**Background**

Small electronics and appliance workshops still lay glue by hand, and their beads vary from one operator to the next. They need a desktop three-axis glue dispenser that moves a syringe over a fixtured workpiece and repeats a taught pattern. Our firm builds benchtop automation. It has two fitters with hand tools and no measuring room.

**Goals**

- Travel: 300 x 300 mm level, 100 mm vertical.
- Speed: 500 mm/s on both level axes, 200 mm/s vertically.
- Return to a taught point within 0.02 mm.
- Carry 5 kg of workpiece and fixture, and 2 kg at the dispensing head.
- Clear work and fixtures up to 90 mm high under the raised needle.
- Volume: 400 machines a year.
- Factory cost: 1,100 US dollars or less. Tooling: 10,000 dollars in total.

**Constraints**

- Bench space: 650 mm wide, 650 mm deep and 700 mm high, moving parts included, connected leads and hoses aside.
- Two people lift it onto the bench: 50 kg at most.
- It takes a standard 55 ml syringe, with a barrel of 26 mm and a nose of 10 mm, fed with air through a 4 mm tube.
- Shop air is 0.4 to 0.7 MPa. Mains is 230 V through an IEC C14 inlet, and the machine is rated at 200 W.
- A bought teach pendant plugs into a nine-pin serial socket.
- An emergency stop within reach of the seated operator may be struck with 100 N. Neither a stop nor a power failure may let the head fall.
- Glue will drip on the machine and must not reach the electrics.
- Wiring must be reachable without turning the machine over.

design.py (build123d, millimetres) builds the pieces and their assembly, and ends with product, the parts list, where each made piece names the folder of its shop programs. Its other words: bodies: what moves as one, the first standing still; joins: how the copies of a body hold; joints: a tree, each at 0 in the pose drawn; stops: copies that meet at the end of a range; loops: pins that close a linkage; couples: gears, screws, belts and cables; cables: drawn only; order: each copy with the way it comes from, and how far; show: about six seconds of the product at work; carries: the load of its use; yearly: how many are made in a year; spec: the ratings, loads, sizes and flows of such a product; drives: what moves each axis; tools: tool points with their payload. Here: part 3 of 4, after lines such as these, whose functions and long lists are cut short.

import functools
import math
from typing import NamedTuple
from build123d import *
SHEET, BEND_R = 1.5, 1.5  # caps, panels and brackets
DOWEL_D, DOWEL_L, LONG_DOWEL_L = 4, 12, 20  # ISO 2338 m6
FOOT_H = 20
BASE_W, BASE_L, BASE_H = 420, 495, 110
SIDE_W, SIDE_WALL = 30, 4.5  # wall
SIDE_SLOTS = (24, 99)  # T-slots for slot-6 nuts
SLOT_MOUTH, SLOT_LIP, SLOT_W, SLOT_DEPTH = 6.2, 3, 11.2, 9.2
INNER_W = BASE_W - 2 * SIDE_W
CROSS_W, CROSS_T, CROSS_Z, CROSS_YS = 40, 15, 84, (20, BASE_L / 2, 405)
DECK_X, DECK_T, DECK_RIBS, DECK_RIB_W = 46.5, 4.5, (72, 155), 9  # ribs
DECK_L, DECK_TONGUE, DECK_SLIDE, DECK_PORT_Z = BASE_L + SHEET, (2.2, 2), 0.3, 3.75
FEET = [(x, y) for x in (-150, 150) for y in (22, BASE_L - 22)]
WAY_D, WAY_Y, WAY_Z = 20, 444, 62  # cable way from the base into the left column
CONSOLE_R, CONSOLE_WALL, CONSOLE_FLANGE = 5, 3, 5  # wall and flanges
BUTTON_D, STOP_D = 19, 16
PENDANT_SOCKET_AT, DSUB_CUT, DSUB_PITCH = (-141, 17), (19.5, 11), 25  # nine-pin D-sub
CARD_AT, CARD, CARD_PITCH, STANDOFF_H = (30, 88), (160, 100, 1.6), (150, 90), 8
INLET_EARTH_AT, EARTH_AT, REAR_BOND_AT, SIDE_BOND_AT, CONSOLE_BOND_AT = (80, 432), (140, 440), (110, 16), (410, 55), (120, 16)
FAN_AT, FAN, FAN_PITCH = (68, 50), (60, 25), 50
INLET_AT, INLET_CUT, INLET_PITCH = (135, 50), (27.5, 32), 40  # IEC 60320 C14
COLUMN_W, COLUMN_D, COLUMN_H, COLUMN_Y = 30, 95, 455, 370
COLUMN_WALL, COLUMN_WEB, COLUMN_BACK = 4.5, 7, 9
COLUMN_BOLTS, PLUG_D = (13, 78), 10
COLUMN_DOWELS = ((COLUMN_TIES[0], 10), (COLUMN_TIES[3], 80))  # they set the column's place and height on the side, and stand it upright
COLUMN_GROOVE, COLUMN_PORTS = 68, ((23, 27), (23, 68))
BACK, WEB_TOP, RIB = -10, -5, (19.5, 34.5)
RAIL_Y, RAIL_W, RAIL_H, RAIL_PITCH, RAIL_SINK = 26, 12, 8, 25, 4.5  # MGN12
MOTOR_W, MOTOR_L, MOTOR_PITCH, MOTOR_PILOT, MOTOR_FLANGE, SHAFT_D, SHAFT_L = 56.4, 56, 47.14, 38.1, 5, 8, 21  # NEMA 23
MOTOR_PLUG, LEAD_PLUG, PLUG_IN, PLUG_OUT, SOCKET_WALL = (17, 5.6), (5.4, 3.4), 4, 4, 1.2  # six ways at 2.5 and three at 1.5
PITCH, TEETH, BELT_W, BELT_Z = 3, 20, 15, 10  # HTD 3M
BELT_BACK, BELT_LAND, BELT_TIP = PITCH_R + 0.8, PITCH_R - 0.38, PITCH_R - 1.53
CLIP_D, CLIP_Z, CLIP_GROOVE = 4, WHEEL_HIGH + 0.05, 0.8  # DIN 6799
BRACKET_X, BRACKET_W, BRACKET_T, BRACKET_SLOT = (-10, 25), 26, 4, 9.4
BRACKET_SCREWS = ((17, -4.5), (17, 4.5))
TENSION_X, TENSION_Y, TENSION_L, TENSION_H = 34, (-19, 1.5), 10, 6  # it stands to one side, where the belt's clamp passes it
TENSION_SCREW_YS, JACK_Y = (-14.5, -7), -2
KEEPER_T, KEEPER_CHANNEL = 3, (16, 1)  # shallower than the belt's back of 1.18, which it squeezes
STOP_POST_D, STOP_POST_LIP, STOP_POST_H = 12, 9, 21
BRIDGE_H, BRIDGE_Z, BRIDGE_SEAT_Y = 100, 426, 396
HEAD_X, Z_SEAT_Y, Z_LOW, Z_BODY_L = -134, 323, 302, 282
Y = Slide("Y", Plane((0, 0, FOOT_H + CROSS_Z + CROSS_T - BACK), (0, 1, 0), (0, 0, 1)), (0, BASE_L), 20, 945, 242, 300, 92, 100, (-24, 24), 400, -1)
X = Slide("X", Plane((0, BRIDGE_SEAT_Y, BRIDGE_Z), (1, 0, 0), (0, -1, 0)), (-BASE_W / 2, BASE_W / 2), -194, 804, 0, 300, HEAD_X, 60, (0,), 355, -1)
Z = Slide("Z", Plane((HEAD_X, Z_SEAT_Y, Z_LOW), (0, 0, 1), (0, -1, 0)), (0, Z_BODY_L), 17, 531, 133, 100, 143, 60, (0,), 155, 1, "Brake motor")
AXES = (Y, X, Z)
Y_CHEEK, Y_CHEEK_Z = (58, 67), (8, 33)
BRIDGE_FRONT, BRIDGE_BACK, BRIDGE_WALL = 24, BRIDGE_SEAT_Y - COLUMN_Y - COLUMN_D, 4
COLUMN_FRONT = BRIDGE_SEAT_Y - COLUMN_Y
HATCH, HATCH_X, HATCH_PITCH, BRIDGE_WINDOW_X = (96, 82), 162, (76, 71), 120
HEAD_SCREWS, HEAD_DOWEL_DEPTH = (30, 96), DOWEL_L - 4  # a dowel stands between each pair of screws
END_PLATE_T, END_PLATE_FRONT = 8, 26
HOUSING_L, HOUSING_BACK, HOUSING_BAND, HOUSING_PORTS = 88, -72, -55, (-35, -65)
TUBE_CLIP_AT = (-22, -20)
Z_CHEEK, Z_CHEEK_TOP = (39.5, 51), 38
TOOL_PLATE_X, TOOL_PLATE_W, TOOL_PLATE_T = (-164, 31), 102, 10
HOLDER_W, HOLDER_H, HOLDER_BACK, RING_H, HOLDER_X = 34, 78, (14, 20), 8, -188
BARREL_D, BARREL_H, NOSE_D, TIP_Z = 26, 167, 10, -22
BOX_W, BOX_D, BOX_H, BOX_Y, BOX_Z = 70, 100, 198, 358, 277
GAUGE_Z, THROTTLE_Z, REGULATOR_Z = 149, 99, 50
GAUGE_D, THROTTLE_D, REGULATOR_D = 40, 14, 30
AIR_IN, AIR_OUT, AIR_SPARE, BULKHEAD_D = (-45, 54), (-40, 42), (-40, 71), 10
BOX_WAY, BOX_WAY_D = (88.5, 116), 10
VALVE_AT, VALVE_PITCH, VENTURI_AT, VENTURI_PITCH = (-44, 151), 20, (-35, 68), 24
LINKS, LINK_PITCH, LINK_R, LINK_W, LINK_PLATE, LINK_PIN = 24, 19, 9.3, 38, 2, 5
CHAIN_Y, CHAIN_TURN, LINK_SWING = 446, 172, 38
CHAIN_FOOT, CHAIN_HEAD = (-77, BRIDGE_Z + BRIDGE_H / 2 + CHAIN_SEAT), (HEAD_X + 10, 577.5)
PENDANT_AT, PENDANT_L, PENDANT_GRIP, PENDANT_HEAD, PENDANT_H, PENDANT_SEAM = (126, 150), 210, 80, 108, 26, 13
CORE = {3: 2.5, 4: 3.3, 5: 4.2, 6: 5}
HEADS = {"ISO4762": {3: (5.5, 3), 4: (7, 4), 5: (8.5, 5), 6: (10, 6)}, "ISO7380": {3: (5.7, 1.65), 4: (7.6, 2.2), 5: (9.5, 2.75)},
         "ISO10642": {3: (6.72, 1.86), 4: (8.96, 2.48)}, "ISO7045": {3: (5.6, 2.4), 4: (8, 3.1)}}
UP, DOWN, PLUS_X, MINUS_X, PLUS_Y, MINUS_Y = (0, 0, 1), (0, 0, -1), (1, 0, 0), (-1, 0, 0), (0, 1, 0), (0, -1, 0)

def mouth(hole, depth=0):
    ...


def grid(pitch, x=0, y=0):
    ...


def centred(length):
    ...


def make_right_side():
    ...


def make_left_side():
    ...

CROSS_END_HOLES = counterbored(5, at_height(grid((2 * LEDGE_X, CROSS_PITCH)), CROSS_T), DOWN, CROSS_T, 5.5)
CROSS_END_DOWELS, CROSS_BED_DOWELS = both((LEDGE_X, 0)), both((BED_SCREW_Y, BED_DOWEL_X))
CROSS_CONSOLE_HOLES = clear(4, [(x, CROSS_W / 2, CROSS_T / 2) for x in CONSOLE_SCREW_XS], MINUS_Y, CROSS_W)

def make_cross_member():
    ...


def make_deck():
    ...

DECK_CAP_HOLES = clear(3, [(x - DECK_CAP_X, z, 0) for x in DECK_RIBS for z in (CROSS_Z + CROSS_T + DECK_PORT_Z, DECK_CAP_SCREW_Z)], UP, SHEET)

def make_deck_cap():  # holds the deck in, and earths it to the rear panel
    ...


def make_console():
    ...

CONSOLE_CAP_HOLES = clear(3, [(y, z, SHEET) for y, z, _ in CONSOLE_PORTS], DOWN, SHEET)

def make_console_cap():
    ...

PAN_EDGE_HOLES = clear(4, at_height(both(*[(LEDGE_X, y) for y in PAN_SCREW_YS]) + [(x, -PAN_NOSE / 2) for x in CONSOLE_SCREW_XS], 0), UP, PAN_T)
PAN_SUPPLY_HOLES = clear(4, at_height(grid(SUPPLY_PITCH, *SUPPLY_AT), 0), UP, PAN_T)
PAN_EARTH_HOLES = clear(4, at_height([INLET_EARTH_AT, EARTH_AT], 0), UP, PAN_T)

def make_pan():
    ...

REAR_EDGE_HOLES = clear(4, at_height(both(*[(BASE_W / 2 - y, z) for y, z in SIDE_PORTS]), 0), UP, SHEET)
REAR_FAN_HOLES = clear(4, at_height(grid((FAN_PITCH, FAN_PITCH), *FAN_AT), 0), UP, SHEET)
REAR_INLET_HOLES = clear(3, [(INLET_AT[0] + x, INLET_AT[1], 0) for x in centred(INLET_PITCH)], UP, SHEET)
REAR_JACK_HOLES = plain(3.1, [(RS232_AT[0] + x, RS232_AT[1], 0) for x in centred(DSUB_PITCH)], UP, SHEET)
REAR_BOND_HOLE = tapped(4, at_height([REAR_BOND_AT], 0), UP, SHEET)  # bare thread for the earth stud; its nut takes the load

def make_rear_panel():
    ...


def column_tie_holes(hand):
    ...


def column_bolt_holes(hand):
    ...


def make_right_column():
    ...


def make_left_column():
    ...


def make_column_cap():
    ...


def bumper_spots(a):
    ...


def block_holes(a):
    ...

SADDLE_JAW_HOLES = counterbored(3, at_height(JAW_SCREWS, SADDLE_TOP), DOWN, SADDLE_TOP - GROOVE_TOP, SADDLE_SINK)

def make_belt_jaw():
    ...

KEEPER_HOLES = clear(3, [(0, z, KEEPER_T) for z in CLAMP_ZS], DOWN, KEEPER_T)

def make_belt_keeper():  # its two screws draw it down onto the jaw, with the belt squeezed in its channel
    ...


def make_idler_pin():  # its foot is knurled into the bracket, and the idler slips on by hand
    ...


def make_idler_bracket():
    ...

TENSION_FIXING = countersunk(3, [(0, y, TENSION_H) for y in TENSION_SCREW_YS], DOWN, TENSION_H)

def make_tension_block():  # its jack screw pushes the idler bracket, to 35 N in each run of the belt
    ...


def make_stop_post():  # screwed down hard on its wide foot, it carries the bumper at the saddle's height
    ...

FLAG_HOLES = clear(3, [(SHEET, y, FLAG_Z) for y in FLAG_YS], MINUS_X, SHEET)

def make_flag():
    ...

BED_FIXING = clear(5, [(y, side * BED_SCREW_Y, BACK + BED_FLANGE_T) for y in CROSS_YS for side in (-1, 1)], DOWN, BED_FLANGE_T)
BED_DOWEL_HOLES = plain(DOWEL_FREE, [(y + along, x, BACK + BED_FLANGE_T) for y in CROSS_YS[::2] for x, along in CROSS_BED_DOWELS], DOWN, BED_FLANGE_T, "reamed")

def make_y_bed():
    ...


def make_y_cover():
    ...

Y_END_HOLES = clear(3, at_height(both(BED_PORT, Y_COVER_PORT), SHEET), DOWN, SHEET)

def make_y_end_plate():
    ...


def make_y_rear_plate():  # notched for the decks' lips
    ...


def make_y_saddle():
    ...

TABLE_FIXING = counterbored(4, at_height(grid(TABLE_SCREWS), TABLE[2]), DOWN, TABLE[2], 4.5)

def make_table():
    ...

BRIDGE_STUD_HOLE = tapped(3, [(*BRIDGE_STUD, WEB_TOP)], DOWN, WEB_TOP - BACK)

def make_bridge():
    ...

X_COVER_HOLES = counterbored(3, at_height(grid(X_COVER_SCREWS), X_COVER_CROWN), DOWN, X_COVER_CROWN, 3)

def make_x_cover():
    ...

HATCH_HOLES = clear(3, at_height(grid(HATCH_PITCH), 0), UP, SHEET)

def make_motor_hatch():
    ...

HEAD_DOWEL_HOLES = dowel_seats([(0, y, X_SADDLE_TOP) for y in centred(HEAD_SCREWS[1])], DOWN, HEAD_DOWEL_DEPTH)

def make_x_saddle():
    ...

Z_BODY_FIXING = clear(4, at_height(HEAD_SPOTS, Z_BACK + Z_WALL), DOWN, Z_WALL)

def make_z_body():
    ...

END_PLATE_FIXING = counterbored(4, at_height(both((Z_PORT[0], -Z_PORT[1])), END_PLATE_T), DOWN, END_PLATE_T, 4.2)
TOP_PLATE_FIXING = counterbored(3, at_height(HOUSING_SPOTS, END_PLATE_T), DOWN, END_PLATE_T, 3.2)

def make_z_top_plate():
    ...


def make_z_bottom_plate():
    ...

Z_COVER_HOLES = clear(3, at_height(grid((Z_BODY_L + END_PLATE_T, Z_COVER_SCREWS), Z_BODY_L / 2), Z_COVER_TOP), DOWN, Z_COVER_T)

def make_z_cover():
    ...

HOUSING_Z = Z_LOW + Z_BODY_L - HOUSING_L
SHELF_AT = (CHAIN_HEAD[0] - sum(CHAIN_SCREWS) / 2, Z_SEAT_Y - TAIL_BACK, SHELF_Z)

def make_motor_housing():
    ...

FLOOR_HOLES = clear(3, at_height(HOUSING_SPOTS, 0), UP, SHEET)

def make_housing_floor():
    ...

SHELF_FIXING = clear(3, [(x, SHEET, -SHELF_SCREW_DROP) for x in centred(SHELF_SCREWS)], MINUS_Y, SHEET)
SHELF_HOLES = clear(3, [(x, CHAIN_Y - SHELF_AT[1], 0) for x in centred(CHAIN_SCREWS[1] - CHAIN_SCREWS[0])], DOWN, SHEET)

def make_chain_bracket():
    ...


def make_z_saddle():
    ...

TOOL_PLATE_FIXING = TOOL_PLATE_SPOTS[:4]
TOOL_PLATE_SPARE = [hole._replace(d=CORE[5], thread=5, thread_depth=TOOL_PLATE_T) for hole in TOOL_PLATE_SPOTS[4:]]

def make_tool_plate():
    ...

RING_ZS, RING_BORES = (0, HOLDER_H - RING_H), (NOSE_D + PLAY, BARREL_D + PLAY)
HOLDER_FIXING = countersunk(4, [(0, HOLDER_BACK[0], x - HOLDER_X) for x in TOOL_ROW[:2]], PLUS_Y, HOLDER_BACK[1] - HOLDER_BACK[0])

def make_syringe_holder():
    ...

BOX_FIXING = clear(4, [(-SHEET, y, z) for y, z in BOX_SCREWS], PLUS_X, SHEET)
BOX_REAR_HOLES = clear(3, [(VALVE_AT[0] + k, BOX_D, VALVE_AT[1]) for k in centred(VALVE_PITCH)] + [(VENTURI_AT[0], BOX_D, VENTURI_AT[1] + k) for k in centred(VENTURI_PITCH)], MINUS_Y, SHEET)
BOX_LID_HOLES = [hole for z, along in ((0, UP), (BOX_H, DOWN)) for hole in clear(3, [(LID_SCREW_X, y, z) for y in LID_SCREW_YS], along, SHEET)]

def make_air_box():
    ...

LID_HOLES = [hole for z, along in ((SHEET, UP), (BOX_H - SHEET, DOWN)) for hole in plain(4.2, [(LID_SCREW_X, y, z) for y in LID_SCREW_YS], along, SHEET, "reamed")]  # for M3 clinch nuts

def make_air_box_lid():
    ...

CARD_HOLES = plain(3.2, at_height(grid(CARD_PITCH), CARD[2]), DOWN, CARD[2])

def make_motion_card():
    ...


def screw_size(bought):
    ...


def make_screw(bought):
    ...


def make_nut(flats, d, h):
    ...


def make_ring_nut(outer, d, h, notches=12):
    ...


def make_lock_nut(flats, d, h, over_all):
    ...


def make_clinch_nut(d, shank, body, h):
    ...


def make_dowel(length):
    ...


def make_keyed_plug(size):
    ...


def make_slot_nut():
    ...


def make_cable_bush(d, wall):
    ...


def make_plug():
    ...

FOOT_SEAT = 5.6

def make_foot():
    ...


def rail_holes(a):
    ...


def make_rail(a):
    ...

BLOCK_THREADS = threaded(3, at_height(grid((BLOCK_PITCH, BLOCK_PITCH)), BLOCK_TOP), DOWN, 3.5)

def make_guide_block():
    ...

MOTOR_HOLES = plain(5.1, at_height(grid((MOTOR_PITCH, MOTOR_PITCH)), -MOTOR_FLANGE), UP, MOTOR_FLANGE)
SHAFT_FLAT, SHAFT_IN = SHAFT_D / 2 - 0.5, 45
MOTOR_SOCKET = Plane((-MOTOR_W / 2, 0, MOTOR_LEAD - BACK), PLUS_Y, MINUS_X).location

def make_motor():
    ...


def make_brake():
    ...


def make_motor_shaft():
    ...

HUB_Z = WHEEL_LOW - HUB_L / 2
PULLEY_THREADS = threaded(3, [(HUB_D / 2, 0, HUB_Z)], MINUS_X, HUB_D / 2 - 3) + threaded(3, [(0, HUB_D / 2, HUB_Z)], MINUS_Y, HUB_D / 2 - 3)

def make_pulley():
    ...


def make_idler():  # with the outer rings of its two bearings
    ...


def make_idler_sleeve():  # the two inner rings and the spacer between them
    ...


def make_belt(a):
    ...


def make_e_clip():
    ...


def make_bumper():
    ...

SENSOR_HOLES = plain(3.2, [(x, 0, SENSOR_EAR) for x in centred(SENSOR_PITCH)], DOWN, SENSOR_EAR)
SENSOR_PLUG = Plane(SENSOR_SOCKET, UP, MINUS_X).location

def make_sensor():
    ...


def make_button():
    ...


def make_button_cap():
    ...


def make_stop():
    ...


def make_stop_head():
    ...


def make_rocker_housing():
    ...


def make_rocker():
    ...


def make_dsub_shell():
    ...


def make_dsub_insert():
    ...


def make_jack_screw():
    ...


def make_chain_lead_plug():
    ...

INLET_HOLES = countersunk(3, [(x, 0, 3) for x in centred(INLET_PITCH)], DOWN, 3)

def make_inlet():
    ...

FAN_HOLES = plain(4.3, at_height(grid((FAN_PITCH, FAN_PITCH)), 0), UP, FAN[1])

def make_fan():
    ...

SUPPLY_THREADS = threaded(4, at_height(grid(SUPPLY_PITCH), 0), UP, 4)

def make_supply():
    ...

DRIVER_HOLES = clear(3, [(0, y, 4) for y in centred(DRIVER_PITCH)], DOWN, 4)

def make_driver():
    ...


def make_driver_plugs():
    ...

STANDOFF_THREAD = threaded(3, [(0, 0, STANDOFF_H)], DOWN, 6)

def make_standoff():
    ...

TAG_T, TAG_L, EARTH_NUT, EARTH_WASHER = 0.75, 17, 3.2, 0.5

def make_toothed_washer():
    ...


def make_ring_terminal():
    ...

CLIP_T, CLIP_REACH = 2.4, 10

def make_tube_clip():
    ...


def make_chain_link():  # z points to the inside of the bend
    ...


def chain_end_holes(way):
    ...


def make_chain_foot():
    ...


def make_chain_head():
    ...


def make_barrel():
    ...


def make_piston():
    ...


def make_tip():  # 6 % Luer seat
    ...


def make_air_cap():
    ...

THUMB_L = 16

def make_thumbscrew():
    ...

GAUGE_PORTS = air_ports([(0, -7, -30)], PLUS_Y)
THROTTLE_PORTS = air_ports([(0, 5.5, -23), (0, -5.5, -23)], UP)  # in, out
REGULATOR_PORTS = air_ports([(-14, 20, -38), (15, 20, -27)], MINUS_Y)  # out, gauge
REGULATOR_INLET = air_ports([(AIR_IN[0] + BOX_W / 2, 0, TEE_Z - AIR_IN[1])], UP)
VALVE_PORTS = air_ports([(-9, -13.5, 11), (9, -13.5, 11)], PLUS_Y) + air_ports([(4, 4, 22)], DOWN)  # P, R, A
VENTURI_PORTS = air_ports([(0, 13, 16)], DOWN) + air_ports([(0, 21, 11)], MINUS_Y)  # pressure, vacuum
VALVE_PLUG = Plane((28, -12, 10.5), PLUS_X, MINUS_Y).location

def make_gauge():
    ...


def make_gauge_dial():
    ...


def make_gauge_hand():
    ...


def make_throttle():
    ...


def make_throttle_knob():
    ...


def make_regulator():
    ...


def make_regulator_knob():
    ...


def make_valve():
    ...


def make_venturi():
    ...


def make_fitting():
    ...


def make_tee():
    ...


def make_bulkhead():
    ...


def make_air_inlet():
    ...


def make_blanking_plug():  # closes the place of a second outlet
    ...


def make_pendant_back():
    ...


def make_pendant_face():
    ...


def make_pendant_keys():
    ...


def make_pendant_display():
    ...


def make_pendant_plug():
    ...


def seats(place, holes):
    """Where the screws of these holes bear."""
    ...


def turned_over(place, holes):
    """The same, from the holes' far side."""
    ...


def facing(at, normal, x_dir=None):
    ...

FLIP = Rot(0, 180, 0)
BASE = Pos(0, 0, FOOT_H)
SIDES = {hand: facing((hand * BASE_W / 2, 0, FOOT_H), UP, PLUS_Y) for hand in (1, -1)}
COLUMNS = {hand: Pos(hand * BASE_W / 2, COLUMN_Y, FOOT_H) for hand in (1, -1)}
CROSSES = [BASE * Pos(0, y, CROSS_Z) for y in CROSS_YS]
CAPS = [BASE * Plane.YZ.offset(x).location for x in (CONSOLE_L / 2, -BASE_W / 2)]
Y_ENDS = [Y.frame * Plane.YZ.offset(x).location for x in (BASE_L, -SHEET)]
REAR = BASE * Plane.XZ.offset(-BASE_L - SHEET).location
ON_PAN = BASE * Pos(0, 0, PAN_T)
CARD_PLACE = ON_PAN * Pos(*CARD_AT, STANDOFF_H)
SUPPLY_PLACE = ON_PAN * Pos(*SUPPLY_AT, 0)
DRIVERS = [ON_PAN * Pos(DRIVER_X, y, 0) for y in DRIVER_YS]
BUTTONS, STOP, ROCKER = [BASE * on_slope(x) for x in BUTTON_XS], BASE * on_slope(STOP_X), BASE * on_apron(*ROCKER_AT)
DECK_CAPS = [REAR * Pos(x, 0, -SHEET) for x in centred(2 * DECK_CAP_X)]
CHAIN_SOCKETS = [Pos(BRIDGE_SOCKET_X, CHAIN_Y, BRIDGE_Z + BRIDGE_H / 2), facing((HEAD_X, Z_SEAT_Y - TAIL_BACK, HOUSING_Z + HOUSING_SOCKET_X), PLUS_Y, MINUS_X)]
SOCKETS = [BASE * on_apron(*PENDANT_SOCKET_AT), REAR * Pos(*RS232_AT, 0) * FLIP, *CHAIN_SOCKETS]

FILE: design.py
INLET, FAN_PLACE = REAR * Pos(*INLET_AT, 0) * FLIP, REAR * Pos(*FAN_AT, SHEET)
INLET_EARTH, EARTH = (ON_PAN * Pos(*at, 0) for at in (INLET_EARTH_AT, EARTH_AT))
REAR_BOND = REAR * Pos(*REAR_BOND_AT, SHEET)
SIDE_BOND = facing((INNER_W / 2, SIDE_BOND_AT[0], FOOT_H + SIDE_BOND_AT[1]), MINUS_X, PLUS_Y)
CONSOLE_BOND = facing((CONSOLE_BOND_AT[0], 0, FOOT_H + CONSOLE_BOND_AT[1]), PLUS_Y, PLUS_X)
# The earth points: place, height of the first ring terminal, and the way each terminal points. The inlet's earth has a stud to itself.
STUDS, ON_STUD = ("inlet", "pan", "rear"), EARTH_WASHER + EARTH_NUT
BONDS = {"inlet": (INLET_EARTH, ON_STUD, (0,)), "pan": (EARTH, ON_STUD, (-50, 100, 20)), "rear": (REAR_BOND, ON_STUD, (0,)),
         "side": (SIDE_BOND, EARTH_WASHER, (0, 180)), "console": (CONSOLE_BOND, EARTH_WASHER, (0,))}
TAGS = {name: [at * Location((0, 0, z + k * TAG_T), (0, 0, turn)) for k, turn in enumerate(turns)] for name, (at, z, turns) in BONDS.items()}
TABLE_PLACE = Y.carriage * Location((0, 0, Y_CHEEK_Z[1]), (0, 0, -90))
X_COVER, HATCH_PLACE = X.frame * Pos(0, 0, COLUMN_FRONT), X.frame * Pos(HATCH_X, 0, BRIDGE_BACK - SHEET)
TOP_PLATE, BOTTOM_PLATE = Pos(HEAD_X, Z_SEAT_Y, Z_LOW + Z_BODY_L), Pos(HEAD_X, Z_SEAT_Y, Z_LOW) * FLIP
FLOOR, SHELF = Pos(HEAD_X, Z_SEAT_Y, HOUSING_Z - SHEET), Pos(*SHELF_AT)
TUBE_CLIP = TOP_PLATE * Location((*TUBE_CLIP_AT, END_PLATE_T), (0, 0, 180))
TOOL_PLATE = Z.carriage * Pos(0, 0, Z_CHEEK_TOP)
HOLDER = Pos(HEAD_X, Z_SEAT_Y - Z_CHEEK_TOP - TOOL_PLATE_T - HOLDER_BACK[1], Z_LOW + Z.pose + HOLDER_X)
BOX = Pos(-BASE_W / 2 - COLUMN_W, BOX_Y, BOX_Z)
GAUGE, THROTTLE, REGULATOR = (BOX * Location((-BOX_W / 2, 0, z), (90, 0, 0)) for z in (GAUGE_Z, THROTTLE_Z, REGULATOR_Z))
VALVE, VENTURI = (BOX * Location((x, BOX_D - SHEET, z), (90, 0, 0)) for x, z in (VALVE_AT, VENTURI_AT))
TEE = REGULATOR * Pos(*REGULATOR_INLET[0].at) * FLIP
AIR_INLET, AIR_OUTLET, BLANKING_PLUG = BOX * Pos(*AIR_IN, 0) * FLIP, BOX * Pos(*AIR_OUT, BOX_H - SHEET) * FLIP, BOX * Pos(*AIR_SPARE, BOX_H)
PORTED = {"gauge": (GAUGE, GAUGE_PORTS), "throttle": (THROTTLE, THROTTLE_PORTS), "regulator": (REGULATOR, REGULATOR_PORTS), "valve": (VALVE, VALVE_PORTS), "venturi": (VENTURI, VENTURI_PORTS)}
PENDANT = BASE * Pos(*PENDANT_AT, BASE_H)
CHAIN_ENDS = [Pos(x, CHAIN_Y, z) for x, z in (CHAIN_FOOT, CHAIN_HEAD)]
BUSHES = {"Base bush": (WAY_D, SIDE_W + COLUMN_WALL), "Bridge bush": (WAY_D, COLUMN_WALL), "Air box bush": (BOX_WAY_D, SHEET + COLUMN_WALL)}
SLOT_STOP_Y = COLUMN_Y - HEADS["ISO4762"][5][0] / 2  # these screws are set against the columns, once those stand on their dowels


def in_slots(ys, depth):
    return [facing((hand * (BASE_W / 2 - depth), y, FOOT_H + z), (hand, 0, 0), PLUS_Y) for hand in (1, -1) for y in ys for z in SIDE_SLOTS]


def chain_angles(head=0):
    """The direction of each link when the carriage has moved by head: a run on the bridge, an even bend, and an arched run back that ends level."""
    lying, bent = 7, 6
    for _ in range(60):
        angles = [CHAIN_TURN * min(1, max(0, (k + 0.5 - lying) / bent)) + (180 - CHAIN_TURN) * max(0, k + 0.5 - lying - bent) / (LINKS - lying - bent) for k in range(LINKS)]
        x, z = chain_pins(angles)[-1]
        lying += (CHAIN_HEAD[0] + head - x) / (2 * LINK_PITCH)
        bent += (CHAIN_HEAD[1] - z) / LINK_PITCH
    return angles


def chain_pins(angles):
    pins = [CHAIN_FOOT]
    for angle in map(math.radians, angles):
        pins.append((pins[-1][0] + LINK_PITCH * math.cos(angle), pins[-1][1] + LINK_PITCH * math.sin(angle)))
    return pins


def chain_bends(head=0):
    angles = chain_angles(head)
    return [b - a for a, b in zip([0] + angles, angles)]


def fixed_kit(a):
    """Where the kit's pieces lie on the profile of an axis."""
    rails = [Pos(a.middle, y, 0) for y in (-RAIL_Y, RAIL_Y)]
    motor, idler = Pos(a.motor, 0, BACK), Pos(a.idler, 0, 0)
    bracket, tension = idler * Pos(0, 0, WEB_TOP), idler * Pos(TENSION_X, 0, WEB_TOP)
    bumpers, sensor = [Pos(x, y, 0) for x, y in bumper_spots(a)], Location((a.sensor, a.home * RAIL_Y, 0), (0, 0, 90 - 90 * a.home))
    return {f"{a.name} rail": rails, "Rail screw": [at for rail in rails for at in seats(rail, rail_holes(a))],
            a.stepper: [motor], "Motor plug": [motor * MOTOR_SOCKET], "Motor screw": seats(motor, MOTOR_HOLES), f"{a.name} belt": [idler * Pos(0, 0, BELT_Z)],
            "Idler bracket": [bracket], "Bracket screw": [bracket * Pos(x, y, BRACKET_T) for x, y in BRACKET_SCREWS], "Idler pin": [idler],
            "Idler sleeve": [idler], "E-clip": [idler * Pos(0, 0, CLIP_Z)],
            "Tension block": [tension], "Tension block screw": seats(tension, TENSION_FIXING),
            "Jack screw": [idler * Location((BRACKET_X[1] + screw_size(SCREWS["Jack screw"])[2], JACK_Y, WEB_TOP + TENSION_H / 2), (0, 90, 0))],
            "Stop post": bumpers, "Bumper": bumpers, "Bumper screw": [at * Pos(0, 0, STOP_POST_H) for at in bumpers],
            "Home sensor": [sensor], "Sensor screw": seats(sensor, SENSOR_HOLES), "Lead plug": [sensor * SENSOR_PLUG]}


def rotor_kit(a):
    rotor = Location((a.motor, 0, 0), (0, 0, 0 if (a.motor - a.idler) % PITCH else 180 / TEETH))  # its grooves meet the belt's teeth
    length = screw_size(SCREWS["Set screw"])[2]
    return {f"{a.stepper} shaft": [rotor * Pos(0, 0, BACK)], "Pulley": [rotor],
            "Set screw": [rotor * facing((SHAFT_FLAT + length, 0, HUB_Z), PLUS_X), rotor * facing((0, SHAFT_D / 2 + length, HUB_Z), PLUS_Y)]}


def idler_kit(a):
    return {"Idler": [Location((a.idler, 0, 0), (0, 0, 180 / TEETH))]}


def moving_kit(a):
    saddle = Pos(a.pose, 0, 0)
    flag = saddle * Location((a.home * a.saddle_l / 2, 0, 0), (0, 0, 90 - 90 * a.home))
    keeper = saddle * Plane.XZ.offset(-BELT_LAND - KEEPER_T).location
    return {f"{a.name} saddle": [saddle], "Guide block": [saddle * Pos(x, y, 0) for y in (-RAIL_Y, RAIL_Y) for x in a.blocks], "Block screw": seats(saddle, block_holes(a)),
            "Belt jaw": [saddle], "Belt keeper": [keeper], "Clamp screw": turned_over(keeper, KEEPER_HOLES), "Jaw screw": seats(saddle, SADDLE_JAW_HOLES),
            "Flag": [flag], "Flag screw": seats(flag, FLAG_HOLES)}

# The screws of the three axes are set with thread locker.
SCREWS = {
    "Rail screw": "ISO4762 M3x10", "Block screw": "ISO4762 M3x12", "Motor screw": "ISO4762 M4x12", "Set screw": "ISO4026 M3x4", "Bracket screw": "ISO7380 M3x8",
    "Tension block screw": "ISO10642 M3x10", "Jack screw": "ISO4762 M3x16", "Bumper screw": "ISO4762 M4x30", "Sensor screw": "ISO7380 M3x8", "Jaw screw": "ISO4762 M3x10",
    "Flag screw": "ISO7380 M3x8", "Cross member screw": "ISO4762 M5x16", "Bed screw": "ISO7380 M5x12", "Deck cap screw": "ISO7045 M3x8", "Console screw": "ISO4762 M4x45",
    "Console cap screw": "ISO7045 M3x8", "Y end screw": "ISO7045 M3x8", "Table screw": "ISO4762 M4x12", "Column stop screw": "ISO4762 M5x8", "Column bolt": "ISO4762 M5x12",
    "Bridge screw": "ISO10642 M4x40", "Column cap screw": "ISO7380 M3x8", "Bridge top screw": "ISO4762 M3x6", "X cover screw": "ISO4762 M3x10", "Hatch screw": "ISO7380 M3x6",
    "Head screw": "ISO4762 M4x12", "Bottom plate screw": "ISO4762 M4x12", "Top plate screw": "ISO4762 M4x12", "Housing screw": "ISO4762 M3x12", "Floor screw": "ISO7045 M3x8",
    "Chain bracket screw": "ISO7380 M3x6", "Chain foot screw": "ISO10642 M3x8", "Chain head screw": "ISO10642 M3x10", "Tube clip screw": "ISO7045 M4x10",
    "Z cover screw": "ISO7045 M3x8", "Tool plate screw": "ISO4762 M5x12", "Holder screw": "ISO10642 M4x14", "Air box screw": "ISO7380 M4x10", "Lid screw": "ISO7045 M3x6",
    "Air part screw": "ISO7045 M3x6", "Pan screw": "ISO7380 M4x10", "Supply screw": "ISO7380 M4x6", "Driver screw": "ISO4762 M3x8", "Card screw": "ISO7045 M3x6",
    "Earth screw": "ISO7045 M4x16", "Foot screw": "ISO4762 M6x14", "Rear panel screw": "ISO7045 M4x10", "Fan screw": "ISO7045 M4x35", "Inlet screw": "ISO10642 M3x10",
    "Bond stud": "ISO7045 M4x12", "Bond screw": "ISO7045 M4x6", "Clamp screw": "ISO7380 M3x8", "Spare tool screw": "ISO4762 M5x8",
}
BRIGHT_SCREWS = ("Tool plate screw", "Spare tool screw", "Holder screw", "Table screw", "Bridge screw", "Bridge top screw", "X cover screw", "Column stop screw", "Column cap screw")
KITS = (fixed_kit, rotor_kit, idler_kit, moving_kit)
AT, NUMBERS = {}, {}  # the places of each piece's copies; the numbers of those on one axis
for axis in AXES:
    for kit in KITS:
        for piece, places in kit(axis).items():
            first = len(AT.setdefault(piece, []))
            AT[piece] += [axis.frame * place for place in places]
            NUMBERS[piece, axis.name] = range(first, len(AT[piece]))
AT |= {
    "Cross member": CROSSES,
    "Cross member screw": [at for cross in CROSSES for at in seats(cross, CROSS_END_HOLES)],
    "Cross member dowel": [cross * Pos(x, y, CROSS_T - LONG_DOWEL_L) for cross in CROSSES[::2] for x, y in CROSS_END_DOWELS],
    "Bed screw": seats(Y.frame, BED_FIXING),
    "Bed dowel": [at * Pos(0, 0, -DOWEL_L) for at in seats(Y.frame, BED_DOWEL_HOLES)],
    "Deck": [facing((hand * DECK_X, DECK_L / 2, FOOT_H + CROSS_Z + CROSS_T), UP, (0, -hand, 0)) for hand in (1, -1)],
    "Deck cap": DECK_CAPS,
    "Deck cap screw": [at for cap in DECK_CAPS for at in seats(cap, DECK_CAP_HOLES)],
    "Console screw": seats(CROSSES[0], CROSS_CONSOLE_HOLES),
    "Console cap": CAPS,
    "Console cap screw": seats(CAPS[0], CONSOLE_CAP_HOLES) + turned_over(CAPS[1], CONSOLE_CAP_HOLES),
    "Button nut": [at * Pos(0, 0, -CONSOLE_WALL) * FLIP for at in BUTTONS],
    "Socket jack": [at * Pos(x, 0, 1) for at in SOCKETS for x in centred(DSUB_PITCH)],
    "Y end screw": seats(Y_ENDS[0], Y_END_HOLES) + turned_over(Y_ENDS[1], Y_END_HOLES),
    "Table screw": seats(TABLE_PLACE, TABLE_FIXING),
    "Slot nut": in_slots([SLOT_STOP_Y] + [COLUMN_Y + y for y in COLUMN_BOLTS], SLOT_LIP),
    "Column stop screw": in_slots([SLOT_STOP_Y], 0),
    "Column bolt": [at for hand, column in COLUMNS.items() for at in seats(column, column_bolt_holes(hand))],
    "Column dowel": [column * facing((hand * (DOWEL_L - SIDE_WALL), y, z), (-hand, 0, 0)) for hand, column in COLUMNS.items() for y, z in COLUMN_DOWELS],
    "Plug": in_slots([COLUMN_Y + y for y in COLUMN_BOLTS], -COLUMN_W),
    "Bridge screw": [at for hand, column in COLUMNS.items() for at in seats(column, column_tie_holes(hand))],
    "Column cap": [COLUMNS[1] * Pos(0, 0, COLUMN_H), COLUMNS[-1] * Pos(0, 0, COLUMN_H + SHEET) * FLIP],
    "Column cap screw": [column * Pos(hand * x, y, COLUMN_H + SHEET) for hand, column in COLUMNS.items() for x, y in COLUMN_PORTS],
    "Bridge top screw": seats(X.frame, BRIDGE_STUD_HOLE),
    "X cover screw": seats(X_COVER, X_COVER_HOLES),
    "Hatch screw": seats(HATCH_PLACE, HATCH_HOLES),
    "Head screw": seats(Z.frame, Z_BODY_FIXING),
    "Head dowel": [at * Pos(0, 0, -HEAD_DOWEL_DEPTH) for at in seats(X.carriage, HEAD_DOWEL_HOLES)],
    "Bottom plate screw": seats(BOTTOM_PLATE, END_PLATE_FIXING),
    "Top plate screw": seats(TOP_PLATE, END_PLATE_FIXING),
    "Housing screw": seats(TOP_PLATE, TOP_PLATE_FIXING),
    "Floor screw": seats(FLOOR, FLOOR_HOLES),
    "Chain bracket screw": seats(SHELF, SHELF_FIXING),
    "Chain foot screw": seats(CHAIN_ENDS[0], chain_end_holes(-1)),
    "Chain head screw": seats(CHAIN_ENDS[1], chain_end_holes(-1)),
    "Chain link": [Location((x, CHAIN_Y, z), (0, -angle, 0)) for (x, z), angle in zip(chain_pins(chain_angles()), chain_angles())],
    "Tube clip screw": [TUBE_CLIP * Pos(0, 0, CLIP_T)],
    "Z cover screw": seats(Z.frame, Z_COVER_HOLES),
    "Tool plate screw": seats(TOOL_PLATE, TOOL_PLATE_FIXING),
    "Spare tool screw": seats(TOOL_PLATE, TOOL_PLATE_SPARE),
    "Holder screw": seats(HOLDER, HOLDER_FIXING),
    "Thumbscrew": [HOLDER * facing((0, -d / 2 - THUMB_L, z + RING_H / 2), MINUS_Y) for d, z in zip((NOSE_D, BARREL_D), RING_ZS)],
    "Air box screw": seats(BOX, BOX_FIXING),
    "Lid screw": seats(BOX, BOX_LID_HOLES),
    "Air part screw": seats(BOX, BOX_REAR_HOLES),
    "Air fitting": [at for unit, ports in PORTED.values() for at in seats(unit, ports)],
    "Bulkhead nut": [at * Pos(0, 0, -SHEET) * FLIP for at in (AIR_INLET, AIR_OUTLET, BLANKING_PLUG)],
    "Pan screw": seats(BASE, PAN_EDGE_HOLES),
    "Supply screw": seats(BASE, PAN_SUPPLY_HOLES),
    "Driver screw": [at for driver in DRIVERS for at in seats(driver, DRIVER_HOLES)],
    "Standoff": [ON_PAN * Pos(x, y, 0) for x, y in grid(CARD_PITCH, *CARD_AT)],
    "Card screw": seats(CARD_PLACE, CARD_HOLES),
    "Earth screw": seats(BASE, PAN_EARTH_HOLES),
    "Bond stud": seats(REAR, REAR_BOND_HOLE),
    "Bond screw": [TAGS[name][-1] * Pos(0, 0, TAG_T) for name in ("side", "console")],
    "Toothed washer": [at for at, _, _ in BONDS.values()] + [TAGS[name][-1] * Pos(0, 0, TAG_T) for name in STUDS] + seats(REAR, REAR_EDGE_HOLES),
    "Earth nut": [at * Pos(0, 0, EARTH_WASHER) for name in STUDS for at in (BONDS[name][0], TAGS[name][-1] * Pos(0, 0, TAG_T))],
    "Lock nut": turned_over(SHELF, SHELF_HOLES) + turned_over(REAR, REAR_INLET_HOLES),
    "Jack nut": turned_over(REAR, REAR_JACK_HOLES),
    "Fan nut": turned_over(FAN_PLACE, FAN_HOLES),
    "Lid nut": turned_over(BOX, LID_HOLES),
    "Clinch nut": [ON_PAN * Pos(x, y, 0) for x, y in FEET],
    "Foot": [BASE * Pos(x, y, 0) for x, y in FEET],
    "Foot screw": [BASE * Pos(x, y, -FOOT_SEAT) * FLIP for x, y in FEET],
    "Rear panel screw": [at * Pos(0, 0, EARTH_WASHER) for at in seats(REAR, REAR_EDGE_HOLES)],
    "Fan screw": seats(REAR, REAR_FAN_HOLES),
    "Inlet screw": seats(INLET, INLET_HOLES),
    "Button": BUTTONS, "Button cap": BUTTONS, "Socket shell": SOCKETS, "Socket insert": SOCKETS, "Driver": DRIVERS, "Driver plugs": DRIVERS,
    "Ring terminal": [tag for tags in TAGS.values() for tag in tags], "Chain lead plug": CHAIN_SOCKETS, "Lead plug": AT["Lead plug"] + [VALVE * VALVE_PLUG],
}

if __name__ == "__main__":
    assembly = Compound(children=[
        SIDES[1] * make_right_side(),  # Right side-1
        SIDES[-1] * make_left_side(),  # Left side-1
        BASE * make_console(),  # Console-1
        BASE * make_pan(),  # Pan-1
        REAR * make_rear_panel(),  # Rear panel-1
        COLUMNS[1] * make_right_column(),  # Right column-1
        COLUMNS[-1] * make_left_column(),  # Left column-1
        Y.frame * make_y_bed(),  # Y bed-1
        Y.frame * make_y_cover(),  # Y cover-1
        Y_ENDS[1] * make_y_end_plate(),  # Y end plate-1
        Y_ENDS[0] * make_y_rear_plate(),  # Y rear plate-1
        Y.carriage * make_y_saddle(),  # Y saddle-1
        TABLE_PLACE * make_table(),  # Table-1
        X.frame * make_bridge(),  # Bridge-1
        X_COVER * make_x_cover(),  # X cover-1
        HATCH_PLACE * make_motor_hatch(),  # Motor hatch-1
        X.carriage * make_x_saddle(),  # X saddle-1
        Z.frame * make_z_body(),  # Z body-1
        TOP_PLATE * make_z_top_plate(),  # Z top plate-1
        BOTTOM_PLATE * make_z_bottom_plate(),  # Z bottom plate-1
        Z.frame * make_z_cover(),  # Z cover-1
        Z.frame * Pos(Z_BODY_L - HOUSING_L, 0, 0) * make_motor_housing(),  # Motor housing-1
        FLOOR * make_housing_floor(),  # Housing floor-1
        SHELF * make_chain_bracket(),  # Chain bracket-1
        Z.carriage * make_z_saddle(),  # Z saddle-1
        TOOL_PLATE * make_tool_plate(),  # Tool plate-1
        HOLDER * make_syringe_holder(),  # Syringe holder-1
        BOX * make_air_box(),  # Air box-1
        BOX * make_air_box_lid(),  # Air box lid-1
        CARD_PLACE * make_motion_card(),  # Motion card-1
        AT["Y belt"][0] * make_belt(Y),  # Y belt-1
        AT["X belt"][0] * make_belt(X),  # X belt-1
        AT["Z belt"][0] * make_belt(Z),  # Z belt-1
        AT["Brake motor"][0] * make_motor(),  # Brake motor-1
        AT["Brake motor shaft"][0] * make_motor_shaft(),  # Brake motor shaft-1
        AT["Brake motor"][0] * make_brake(),  # Brake-1
        STOP * make_stop(),  # Stop-1
        STOP * make_stop_head(),  # Stop head-1
        STOP * Pos(0, 0, -CONSOLE_WALL) * FLIP * make_ring_nut(21, STOP_D, 4),  # Stop nut-1
        ROCKER * make_rocker_housing(),  # Rocker housing-1
        ROCKER * make_rocker(),  # Rocker-1
        INLET * make_inlet(),  # Inlet-1
        FAN_PLACE * make_fan(),  # Fan-1
        SUPPLY_PLACE * make_supply(),  # Supply-1
        TUBE_CLIP * make_tube_clip(),  # Tube clip-1
        facing((-INNER_W / 2, WAY_Y, FOOT_H + WAY_Z), PLUS_X) * make_cable_bush(*BUSHES["Base bush"]),  # Base bush-1
        facing((-BASE_W / 2, WAY_Y, BRIDGE_Z), PLUS_X) * make_cable_bush(*BUSHES["Bridge bush"]),  # Bridge bush-1
        BOX * facing((-SHEET, *BOX_WAY), MINUS_X) * make_cable_bush(*BUSHES["Air box bush"]),  # Air box bush-1
        CHAIN_ENDS[0] * make_chain_foot(),  # Chain foot-1
        CHAIN_ENDS[1] * make_chain_head(),  # Chain head-1
        HOLDER * make_barrel(),  # Barrel-1
        HOLDER * make_piston(),  # Piston-1
        HOLDER * make_tip(),  # Tip-1
        HOLDER * make_air_cap(),  # Air cap-1
        GAUGE * make_gauge(),  # Gauge-1
        GAUGE * make_gauge_dial(),  # Gauge dial-1
        GAUGE * make_gauge_hand(),  # Gauge hand-1
        GAUGE * Pos(0, 0, -SHEET) * FLIP * make_ring_nut(48, GAUGE_D, 5),  # Gauge nut-1
        THROTTLE * make_throttle(),  # Throttle-1
        THROTTLE * make_throttle_knob(),  # Throttle knob-1
        THROTTLE * make_nut(16, THROTTLE_D, 3),  # Throttle nut-1
        REGULATOR * make_regulator(),  # Regulator-1
        REGULATOR * make_regulator_knob(),  # Regulator knob-1
        REGULATOR * make_ring_nut(38, REGULATOR_D, 8, 6),  # Regulator nut-1
        TEE * make_tee(),  # Air tee-1
        AIR_INLET * make_air_inlet(),  # Air inlet-1
        AIR_OUTLET * make_bulkhead(),  # Bulkhead-1
        BLANKING_PLUG * make_blanking_plug(),  # Blanking plug-1
        VALVE * make_valve(),  # Valve-1
        VENTURI * make_venturi(),  # Venturi-1
        PENDANT * make_pendant_back(),  # Pendant back-1
        PENDANT * make_pendant_face(),  # Pendant face-1
        PENDANT * make_pendant_keys(),  # Pendant keys-1
        PENDANT * make_pendant_display(),  # Pendant display-1
        PENDANT * Location((0, 0, PENDANT_SEAM + 2), (90, 0, 0)) * make_pendant_plug(),  # Pendant plug-1
        *[at * part for part in [make_cross_member()] for at in AT["Cross member"]],  # Cross member
        *[at * part for part in [make_deck()] for at in AT["Deck"]],  # Deck
        *[at * part for part in [make_console_cap()] for at in AT["Console cap"]],  # Console cap
        *[at * part for part in [make_column_cap()] for at in AT["Column cap"]],  # Column cap
        *[at * part for part in [make_deck_cap()] for at in AT["Deck cap"]],  # Deck cap
        *[at * part for part in [make_belt_jaw()] for at in AT["Belt jaw"]],  # Belt jaw
        *[at * part for part in [make_belt_keeper()] for at in AT["Belt keeper"]],  # Belt keeper
        *[at * part for part in [make_idler_pin()] for at in AT["Idler pin"]],  # Idler pin
        *[at * part for part in [make_idler_bracket()] for at in AT["Idler bracket"]],  # Idler bracket
        *[at * part for part in [make_tension_block()] for at in AT["Tension block"]],  # Tension block
        *[at * part for part in [make_stop_post()] for at in AT["Stop post"]],  # Stop post
        *[at * part for part in [make_flag()] for at in AT["Flag"]],  # Flag
        *[at * part for part in [make_rail(Y)] for at in AT["Y rail"]],  # Y rail
        *[at * part for part in [make_rail(X)] for at in AT["X rail"]],  # X rail
        *[at * part for part in [make_rail(Z)] for at in AT["Z rail"]],  # Z rail
        *[at * part for part in [make_guide_block()] for at in AT["Guide block"]],  # Guide block
        *[at * part for part in [make_motor()] for at in AT["Motor"]],  # Motor
        *[at * part for part in [make_motor_shaft()] for at in AT["Motor shaft"]],  # Motor shaft
        *[at * part for part in [make_pulley()] for at in AT["Pulley"]],  # Pulley
        *[at * part for part in [make_idler()] for at in AT["Idler"]],  # Idler
        *[at * part for part in [make_idler_sleeve()] for at in AT["Idler sleeve"]],  # Idler sleeve
        *[at * part for part in [make_e_clip()] for at in AT["E-clip"]],  # E-clip
        *[at * part for part in [make_bumper()] for at in AT["Bumper"]],  # Bumper
        *[at * part for part in [make_sensor()] for at in AT["Home sensor"]],  # Home sensor
        *[at * part for part in [make_button()] for at in AT["Button"]],  # Button
        *[at * part for part in [make_button_cap()] for at in AT["Button cap"]],  # Button cap
        *[at * part for part in [make_nut(22, BUTTON_D, 3)] for at in AT["Button nut"]],  # Button nut
        *[at * part for part in [make_dsub_shell()] for at in AT["Socket shell"]],  # Socket shell
        *[at * part for part in [make_dsub_insert()] for at in AT["Socket insert"]],  # Socket insert
        *[at * part for part in [make_jack_screw()] for at in AT["Socket jack"]],  # Socket jack
        *[at * part for part in [make_chain_lead_plug()] for at in AT["Chain lead plug"]],  # Chain lead plug
        *[at * part for part in [make_keyed_plug(MOTOR_PLUG)] for at in AT["Motor plug"]],  # Motor plug
        *[at * part for part in [make_keyed_plug(LEAD_PLUG)] for at in AT["Lead plug"]],  # Lead plug
        *[at * part for part in [make_dowel(LONG_DOWEL_L)] for at in AT["Cross member dowel"]],  # Cross member dowel
        *[at * part for part in [make_dowel(DOWEL_L)] for at in AT["Bed dowel"]],  # Bed dowel
        *[at * part for part in [make_dowel(DOWEL_L)] for at in AT["Column dowel"]],  # Column dowel
        *[at * part for part in [make_dowel(DOWEL_L)] for at in AT["Head dowel"]],  # Head dowel
        *[at * part for part in [make_slot_nut()] for at in AT["Slot nut"]],  # Slot nut
        *[at * part for part in [make_plug()] for at in AT["Plug"]],  # Plug
        *[at * part for part in [make_chain_link()] for at in AT["Chain link"]],  # Chain link
        *[at * part for part in [make_thumbscrew()] for at in AT["Thumbscrew"]],  # Thumbscrew
        *[at * part for part in [make_fitting()] for at in AT["Air fitting"]],  # Air fitting
        *[at * part for part in [make_nut(13, BULKHEAD_D, 3)] for at in AT["Bulkhead nut"]],  # Bulkhead nut
        *[at * part for part in [make_driver()] for at in AT["Driver"]],  # Driver
        *[at * part for part in [make_driver_plugs()] for at in AT["Driver plugs"]],  # Driver plugs
        *[at * part for part in [make_standoff()] for at in AT["Standoff"]],  # Standoff
        *[at * part for part in [make_nut(7, 4, EARTH_NUT)] for at in AT["Earth nut"]],  # Earth nut
        *[at * part for part in [make_ring_terminal()] for at in AT["Ring terminal"]],  # Ring terminal
        *[at * part for part in [make_toothed_washer()] for at in AT["Toothed washer"]],  # Toothed washer
        *[at * part for part in [make_lock_nut(5.5, 3, 2.4, 4)] for at in AT["Lock nut"]],  # Lock nut
        *[at * part for part in [make_lock_nut(7, 4, 3.2, 5)] for at in AT["Fan nut"]],  # Fan nut
        *[at * part for part in [make_nut(5.5, 3, 2.4)] for at in AT["Jack nut"]],  # Jack nut
        *[at * part for part in [make_clinch_nut(3, 4.2, 6.3, 1.5)] for at in AT["Lid nut"]],  # Lid nut
        *[at * part for part in [make_clinch_nut(6, 8.7, 11, 4)] for at in AT["Clinch nut"]],  # Clinch nut
        *[at * part for part in [make_foot()] for at in AT["Foot"]],  # Foot
        *[at * make_screw(SCREWS["Rail screw"]) for at in AT["Rail screw"]],  # Rail screw
        *[at * make_screw(SCREWS["Block screw"]) for at in AT["Block screw"]],  # Block screw
        *[at * make_screw(SCREWS["Motor screw"]) for at in AT["Motor screw"]],  # Motor screw
        *[at * make_screw(SCREWS["Set screw"]) for at in AT["Set screw"]],  # Set screw
        *[at * make_screw(SCREWS["Bracket screw"]) for at in AT["Bracket screw"]],  # Bracket screw
        *[at * make_screw(SCREWS["Tension block screw"]) for at in AT["Tension block screw"]],  # Tension block screw
        *[at * make_screw(SCREWS["Jack screw"]) for at in AT["Jack screw"]],  # Jack screw
        *[at * make_screw(SCREWS["Bumper screw"]) for at in AT["Bumper screw"]],  # Bumper screw
        *[at * make_screw(SCREWS["Sensor screw"]) for at in AT["Sensor screw"]],  # Sensor screw
        *[at * make_screw(SCREWS["Jaw screw"]) for at in AT["Jaw screw"]],  # Jaw screw
        *[at * make_screw(SCREWS["Clamp screw"]) for at in AT["Clamp screw"]],  # Clamp screw
        *[at * make_screw(SCREWS["Flag screw"]) for at in AT["Flag screw"]],  # Flag screw
        *[at * make_screw(SCREWS["Cross member screw"]) for at in AT["Cross member screw"]],  # Cross member screw
        *[at * make_screw(SCREWS["Bed screw"]) for at in AT["Bed screw"]],  # Bed screw
        *[at * make_screw(SCREWS["Deck cap screw"]) for at in AT["Deck cap screw"]],  # Deck cap screw
        *[at * make_screw(SCREWS["Console screw"]) for at in AT["Console screw"]],  # Console screw
        *[at * make_screw(SCREWS["Console cap screw"]) for at in AT["Console cap screw"]],  # Console cap screw
        *[at * make_screw(SCREWS["Y end screw"]) for at in AT["Y end screw"]],  # Y end screw
        *[at * make_screw(SCREWS["Table screw"]) for at in AT["Table screw"]],  # Table screw
        *[at * make_screw(SCREWS["Column stop screw"]) for at in AT["Column stop screw"]],  # Column stop screw
        *[at * make_screw(SCREWS["Column bolt"]) for at in AT["Column bolt"]],  # Column bolt
        *[at * make_screw(SCREWS["Bridge screw"]) for at in AT["Bridge screw"]],  # Bridge screw
        *[at * make_screw(SCREWS["Column cap screw"]) for at in AT["Column cap screw"]],  # Column cap screw
        *[at * make_screw(SCREWS["Bridge top screw"]) for at in AT["Bridge top screw"]],  # Bridge top screw
        *[at * make_screw(SCREWS["X cover screw"]) for at in AT["X cover screw"]],  # X cover screw
        *[at * make_screw(SCREWS["Hatch screw"]) for at in AT["Hatch screw"]],  # Hatch screw
        *[at * make_screw(SCREWS["Head screw"]) for at in AT["Head screw"]],  # Head screw
        *[at * make_screw(SCREWS["Bottom plate screw"]) for at in AT["Bottom plate screw"]],  # Bottom plate screw
        *[at * make_screw(SCREWS["Top plate screw"]) for at in AT["Top plate screw"]],  # Top plate screw
        *[at * make_screw(SCREWS["Housing screw"]) for at in AT["Housing screw"]],  # Housing screw
        *[at * make_screw(SCREWS["Floor screw"]) for at in AT["Floor screw"]],  # Floor screw
        *[at * make_screw(SCREWS["Chain bracket screw"]) for at in AT["Chain bracket screw"]],  # Chain bracket screw
        *[at * make_screw(SCREWS["Chain foot screw"]) for at in AT["Chain foot screw"]],  # Chain foot screw
        *[at * make_screw(SCREWS["Chain head screw"]) for at in AT["Chain head screw"]],  # Chain head screw
        *[at * make_screw(SCREWS["Tube clip screw"]) for at in AT["Tube clip screw"]],  # Tube clip screw
        *[at * make_screw(SCREWS["Z cover screw"]) for at in AT["Z cover screw"]],  # Z cover screw
        *[at * make_screw(SCREWS["Tool plate screw"]) for at in AT["Tool plate screw"]],  # Tool plate screw
        *[at * make_screw(SCREWS["Spare tool screw"]) for at in AT["Spare tool screw"]],  # Spare tool screw
        *[at * make_screw(SCREWS["Holder screw"]) for at in AT["Holder screw"]],  # Holder screw
        *[at * make_screw(SCREWS["Air box screw"]) for at in AT["Air box screw"]],  # Air box screw
        *[at * make_screw(SCREWS["Lid screw"]) for at in AT["Lid screw"]],  # Lid screw
        *[at * make_screw(SCREWS["Air part screw"]) for at in AT["Air part screw"]],  # Air part screw
        *[at * make_screw(SCREWS["Pan screw"]) for at in AT["Pan screw"]],  # Pan screw
        *[at * make_screw(SCREWS["Supply screw"]) for at in AT["Supply screw"]],  # Supply screw
        *[at * make_screw(SCREWS["Driver screw"]) for at in AT["Driver screw"]],  # Driver screw
        *[at * make_screw(SCREWS["Card screw"]) for at in AT["Card screw"]],  # Card screw
        *[at * make_screw(SCREWS["Earth screw"]) for at in AT["Earth screw"]],  # Earth screw
        *[at * make_screw(SCREWS["Bond stud"]) for at in AT["Bond stud"]],  # Bond stud
        *[at * make_screw(SCREWS["Bond screw"]) for at in AT["Bond screw"]],  # Bond screw
        *[at * make_screw(SCREWS["Foot screw"]) for at in AT["Foot screw"]],  # Foot screw
        *[at * make_screw(SCREWS["Rear panel screw"]) for at in AT["Rear panel screw"]],  # Rear panel screw
        *[at * make_screw(SCREWS["Fan screw"]) for at in AT["Fan screw"]],  # Fan screw
        *[at * make_screw(SCREWS["Inlet screw"]) for at in AT["Inlet screw"]],  # Inlet screw
    ])


# ---------------------------------------------------------------- product

def copies(piece, a=None):
    return [f"{piece}-{k + 1}" for k in (NUMBERS[piece, a.name] if a else range(len(AT.get(piece, [None]))))]


def all_of(*pieces):
    return [copy for piece in pieces for copy in copies(piece)]


def one(piece, a):
    return copies(piece, a)[0]


def kit_copies(kit, a):
    return [copy for piece in kit(a) for copy in copies(piece, a)]


def xyz(vector):
    return [round(v, 4) + 0 for v in vector]


def spot(place, x=0, y=0, z=0):
    return (place * Pos(x, y, z)).position


def female(*tables):
    return [{"male": False, "d": h.thread, "pitch": round(h.thread - CORE[h.thread], 2), "from": list(h.at), "to": xyz(mouth(h, h.thread_depth).position)} for table in tables for h in table]


def thread(male, d, pitch, z0, z1):
    return [{"male": male, "d": d, "pitch": pitch, "from": [0, 0, z0], "to": [0, 0, z1]}]


def made(material, finish, *pieces):
    return {piece: {"folder": piece.lower().replace(" ", "_"), "material": material, "finish": finish} for piece in pieces}


def bought(name, finish, material, grams, threads=None, **more):
    return {"bought": name, "finish": finish, "material": material, "grams": grams, **({"threads": threads} if threads else {}), **more}


SILVER, PAINT, ZINC = "#d4d5da satin anodised aluminium", "#cfd2dc paint", "zinc steel"
GUIDE, STEPPER = "profile rail and carriage, miniature 12, long (MGN12H)", "stepper motor NEMA 23, 56 long, D shaft 8, 1.2 N m, 2.8 A"
BRAKE_STEPPER = STEPPER + ", with spring-applied brake 1 N m, 24 V 9 W"
IDLER = "timing idler HTD 3M, 20 teeth, for 15 wide, on two ball bearings with a spacer, bore 5"
PUSH_BUTTON, STOP_BUTTON = "stainless push button 19, momentary, 24 V 2 A", "emergency stop 16, head 30, twist release, two break contacts, 24 V 3 A"
MAINS_SWITCH, DSUB, STEP_DRIVER = "lit rocker switch 31 x 25, two-pole, 250 V 16 A", "D-sub panel socket, 9 pins, 5 A", "stepper driver 24 V, 4.2 A, 6400 steps"
DRAG_CHAIN, SYRINGE = "drag chain 15 x 30, pitch 19, R28", "dispensing syringe set 55 ml, 0.7 MPa: barrel, piston, air cap with O-ring, tapered tip"
AIR_GAUGE, NEEDLE_VALVE, AIR_REGULATOR = "panel pressure gauge 40, 0 to 1 MPa", "panel needle valve M5", "relieving panel air regulator M5, 0.05 to 0.7 MPa, with an end stop"
TEACH_PENDANT = "teach pendant, 31 keys, 320 x 240 display, RS232, 5 V 1 W"

PIECES = {
    **made("aluminium 6063-T6", SILVER, "Right side", "Left side", "Deck", "Console", "Right column", "Left column", "Y bed", "Y cover", "Y saddle", "Bridge", "X cover", "X saddle",
           "Z body", "Z cover", "Motor housing", "Z saddle"),

    **made("aluminium 6061-T6", SILVER, "Cross member", "Table", "Z top plate", "Z bottom plate", "Tool plate", "Syringe holder", "Belt jaw", "Tension block", "Stop post"),
    **made("aluminium 5052-H32", SILVER, "Console cap", "Column cap", "Y end plate", "Y rear plate", "Motor hatch", "Housing floor", "Belt keeper"),
    **made("steel DC01", PAINT, "Pan", "Rear panel", "Air box", "Air box lid"),
    **made("steel DC01", ZINC, "Deck cap", "Flag", "Chain bracket"),
    **made("mild steel S235", ZINC, "Idler bracket"),
    **made("stainless steel 303", "stainless steel", "Idler pin"),
    **made("FR4", "green plastic", "Motion card"),
    **{piece: {"bought": size} for piece, size in SCREWS.items()},
    **{piece: {"bought": SCREWS[piece], "finish": ZINC} for piece in BRIGHT_SCREWS},
    **{piece: {"bought": f"ISO2338 {DOWEL_D}x{DOWEL_L}"} for piece in ("Bed dowel", "Column dowel", "Head dowel")},
    "Cross member dowel": {"bought": f"ISO2338 {DOWEL_D}x{LONG_DOWEL_L}"},
    **{f"{a.name} rail": bought(GUIDE, "steel", "bearing steel 100Cr6", round(0.62 * a.rail_l)) for a in AXES},
    **{f"{a.name} belt": {"bought": f"timing belt HTD {a.belt}-3M-15, steel cords", "finish": "black rubber", "material": "rubber", "flexible": True} for a in AXES},
    "Guide block": bought(GUIDE, "steel", "bearing steel 100Cr6", 54, female(BLOCK_THREADS)),
    "Motor": bought(STEPPER, "black paint", "electrical steel M400-50A", 680),
    "Motor shaft": bought(STEPPER, "steel", "steel C45", 25),
    "Brake motor": bought(BRAKE_STEPPER, "black paint", "electrical steel M400-50A", 680),
    "Brake motor shaft": bought(BRAKE_STEPPER, "steel", "steel C45", 25),
    "Brake": bought(BRAKE_STEPPER, "black paint", "mild steel S235", 330),
    "Motor plug": bought("keyed friction plug, 6 ways, pitch 2.5, 4 A", "white plastic", "PA6", 0.8),
    "Lead plug": bought("keyed friction plug, 3 ways, pitch 1.5, 1 A", "white plastic", "PA6", 0.15),
    "Chain lead plug": bought("D-sub cable plug, 9 pins, 5 A, low hood with side outlet", "black plastic", "PBT-GF30", 12),
    "Pulley": bought("timing pulley HTD 3M, 20 teeth, for 15 wide, bore 8", "aluminium", "aluminium 6061-T6", 12, female(PULLEY_THREADS)),
    "Idler": bought(IDLER, "aluminium", "aluminium 6061-T6", 13),
    "Idler sleeve": bought(IDLER, "steel", "bearing steel 100Cr6", 2.5),
    "E-clip": {"bought": "DIN6799 4"},
    "Bumper": bought("polyurethane sleeve 14 x 8 x 8, 90 Shore A", "black plastic", "TPU", 1),
    "Home sensor": bought("slotted photo sensor, gap 5, 24 V NPN", "black plastic", "PC", 3),
    "Button": bought(PUSH_BUTTON, "stainless steel", "stainless steel 304", 22, thread(True, BUTTON_D, 1, 0, -16)),
    "Button cap": bought(PUSH_BUTTON, "#8a8880 steel", "stainless steel 304", 1.6),
    "Button nut": bought("panel nut M19 x 1", "nickel", "brass C360", 3.4, thread(False, BUTTON_D, 1, 0, 3)),
    "Stop": bought(STOP_BUTTON, "#f0b020 plastic", "PA6", 12, thread(True, STOP_D, 1, 0, -11)),
    "Stop head": bought(STOP_BUTTON, "#e02010 plastic", "PA6", 7),
    "Stop nut": bought("fixing ring M16 x 1", "black plastic", "PA6", 0.6, thread(False, STOP_D, 1, 0, 4)),
    "Rocker housing": bought(MAINS_SWITCH, "black plastic", "PA6", 12),
    "Rocker": bought(MAINS_SWITCH, "#d02810 plastic", "PC", 2),
    "Socket shell": bought(DSUB, "nickel", "steel DC01", 5),
    "Socket insert": bought(DSUB, "#2080c8 plastic", "PBT-GF30", 1),
    "Socket jack": bought("D-sub jack screw M3 x 6", "nickel", "brass C360", 1, thread(True, 3, 0.5, 0, -6)),
    "Inlet": bought("IEC C14 inlet with fuse drawer, 250 V, fuse T3.15 A", "black plastic", "PA6", 18),
    "Fan": bought("fan 60 x 25, 24 V 2 W", "black plastic", "PBT-GF30", 55),
    "Supply": bought("enclosed power supply 230 V to 24 V 200 W", "aluminium", "aluminium 5052-H32", 660, female(SUPPLY_THREADS)),
    "Driver": bought(STEP_DRIVER, "black paint", "aluminium 6063-T6", 270),
    "Driver plugs": bought(STEP_DRIVER, "#2f9e4f plastic", "PA6", 15),
    "Standoff": bought("hexagon standoff M3 x 8, male and female", "brass", "brass C360", 1.6, female(STANDOFF_THREAD) + thread(True, 3, 0.5, 0, -4)),
    "Earth nut": {"bought": "ISO4032 M4"},
    "Ring terminal": bought("ring terminal M4, 1.5 mm2", "tin", "copper", 0.8),
    "Clinch nut": {"bought": "CLINCH M6"},
    "Lid nut": {"bought": "CLINCH M3"},
    "Lock nut": {"bought": "ISO10511 M3"},
    "Fan nut": {"bought": "ISO10511 M4"},
    "Jack nut": {"bought": "ISO4032 M3"},
    "Foot": bought("rubber foot 38 x 20 with moulded-in washer", "black rubber", "rubber", 22),
    "Slot nut": bought("slot nut with spring ball, slot 6, M5", ZINC, "mild steel S235", 5.5, thread(False, 5, 0.8, 0.9, -5)),
    "Plug": bought("snap-in hole plug 10, flat head, for a wall of 4.5", "white plastic", "LDPE", 0.3),
    **{piece: bought(f"snap-in cable grommet {d}, for a wall of {wall:g}", "black plastic", "LDPE", round(0.003 * d * (wall + 4), 1)) for piece, (d, wall) in BUSHES.items()},
    "Toothed washer": bought("toothed lock washer DIN 6798 A4.3", ZINC, "spring steel", 0.15),
    "Tube clip": bought("P-clip 4, nylon", "white plastic", "PA6", 0.5),
    **{piece: bought(DRAG_CHAIN, "#26261f plastic", "PA6-GF30", grams) for piece, grams in (("Chain link", 6), ("Chain foot", 8), ("Chain head", 8))},
    "Barrel": bought(SYRINGE, "clear", "PP", 21),
    "Piston": bought(SYRINGE, "white plastic", "HDPE", 1.4),
    "Tip": bought(SYRINGE, "#f0d8d0 plastic", "PP", 0.2),
    "Air cap": bought(SYRINGE, "#1fa56e plastic", "acetal (POM)", 18),
    "Thumbscrew": bought("knurled thumbscrew M4 x 16", "nickel", "brass C360", 4, thread(True, 4, 0.7, 0, -THUMB_L)),
    "Gauge": bought(AIR_GAUGE, "chrome", "brass C360", 70, female(GAUGE_PORTS) + thread(True, GAUGE_D, 1, 0, -12)),
    "Gauge dial": bought(AIR_GAUGE, "white paint", "aluminium 5052-H32", 2.7),
    "Gauge hand": bought(AIR_GAUGE, "black paint", "aluminium 5052-H32", 0.1),
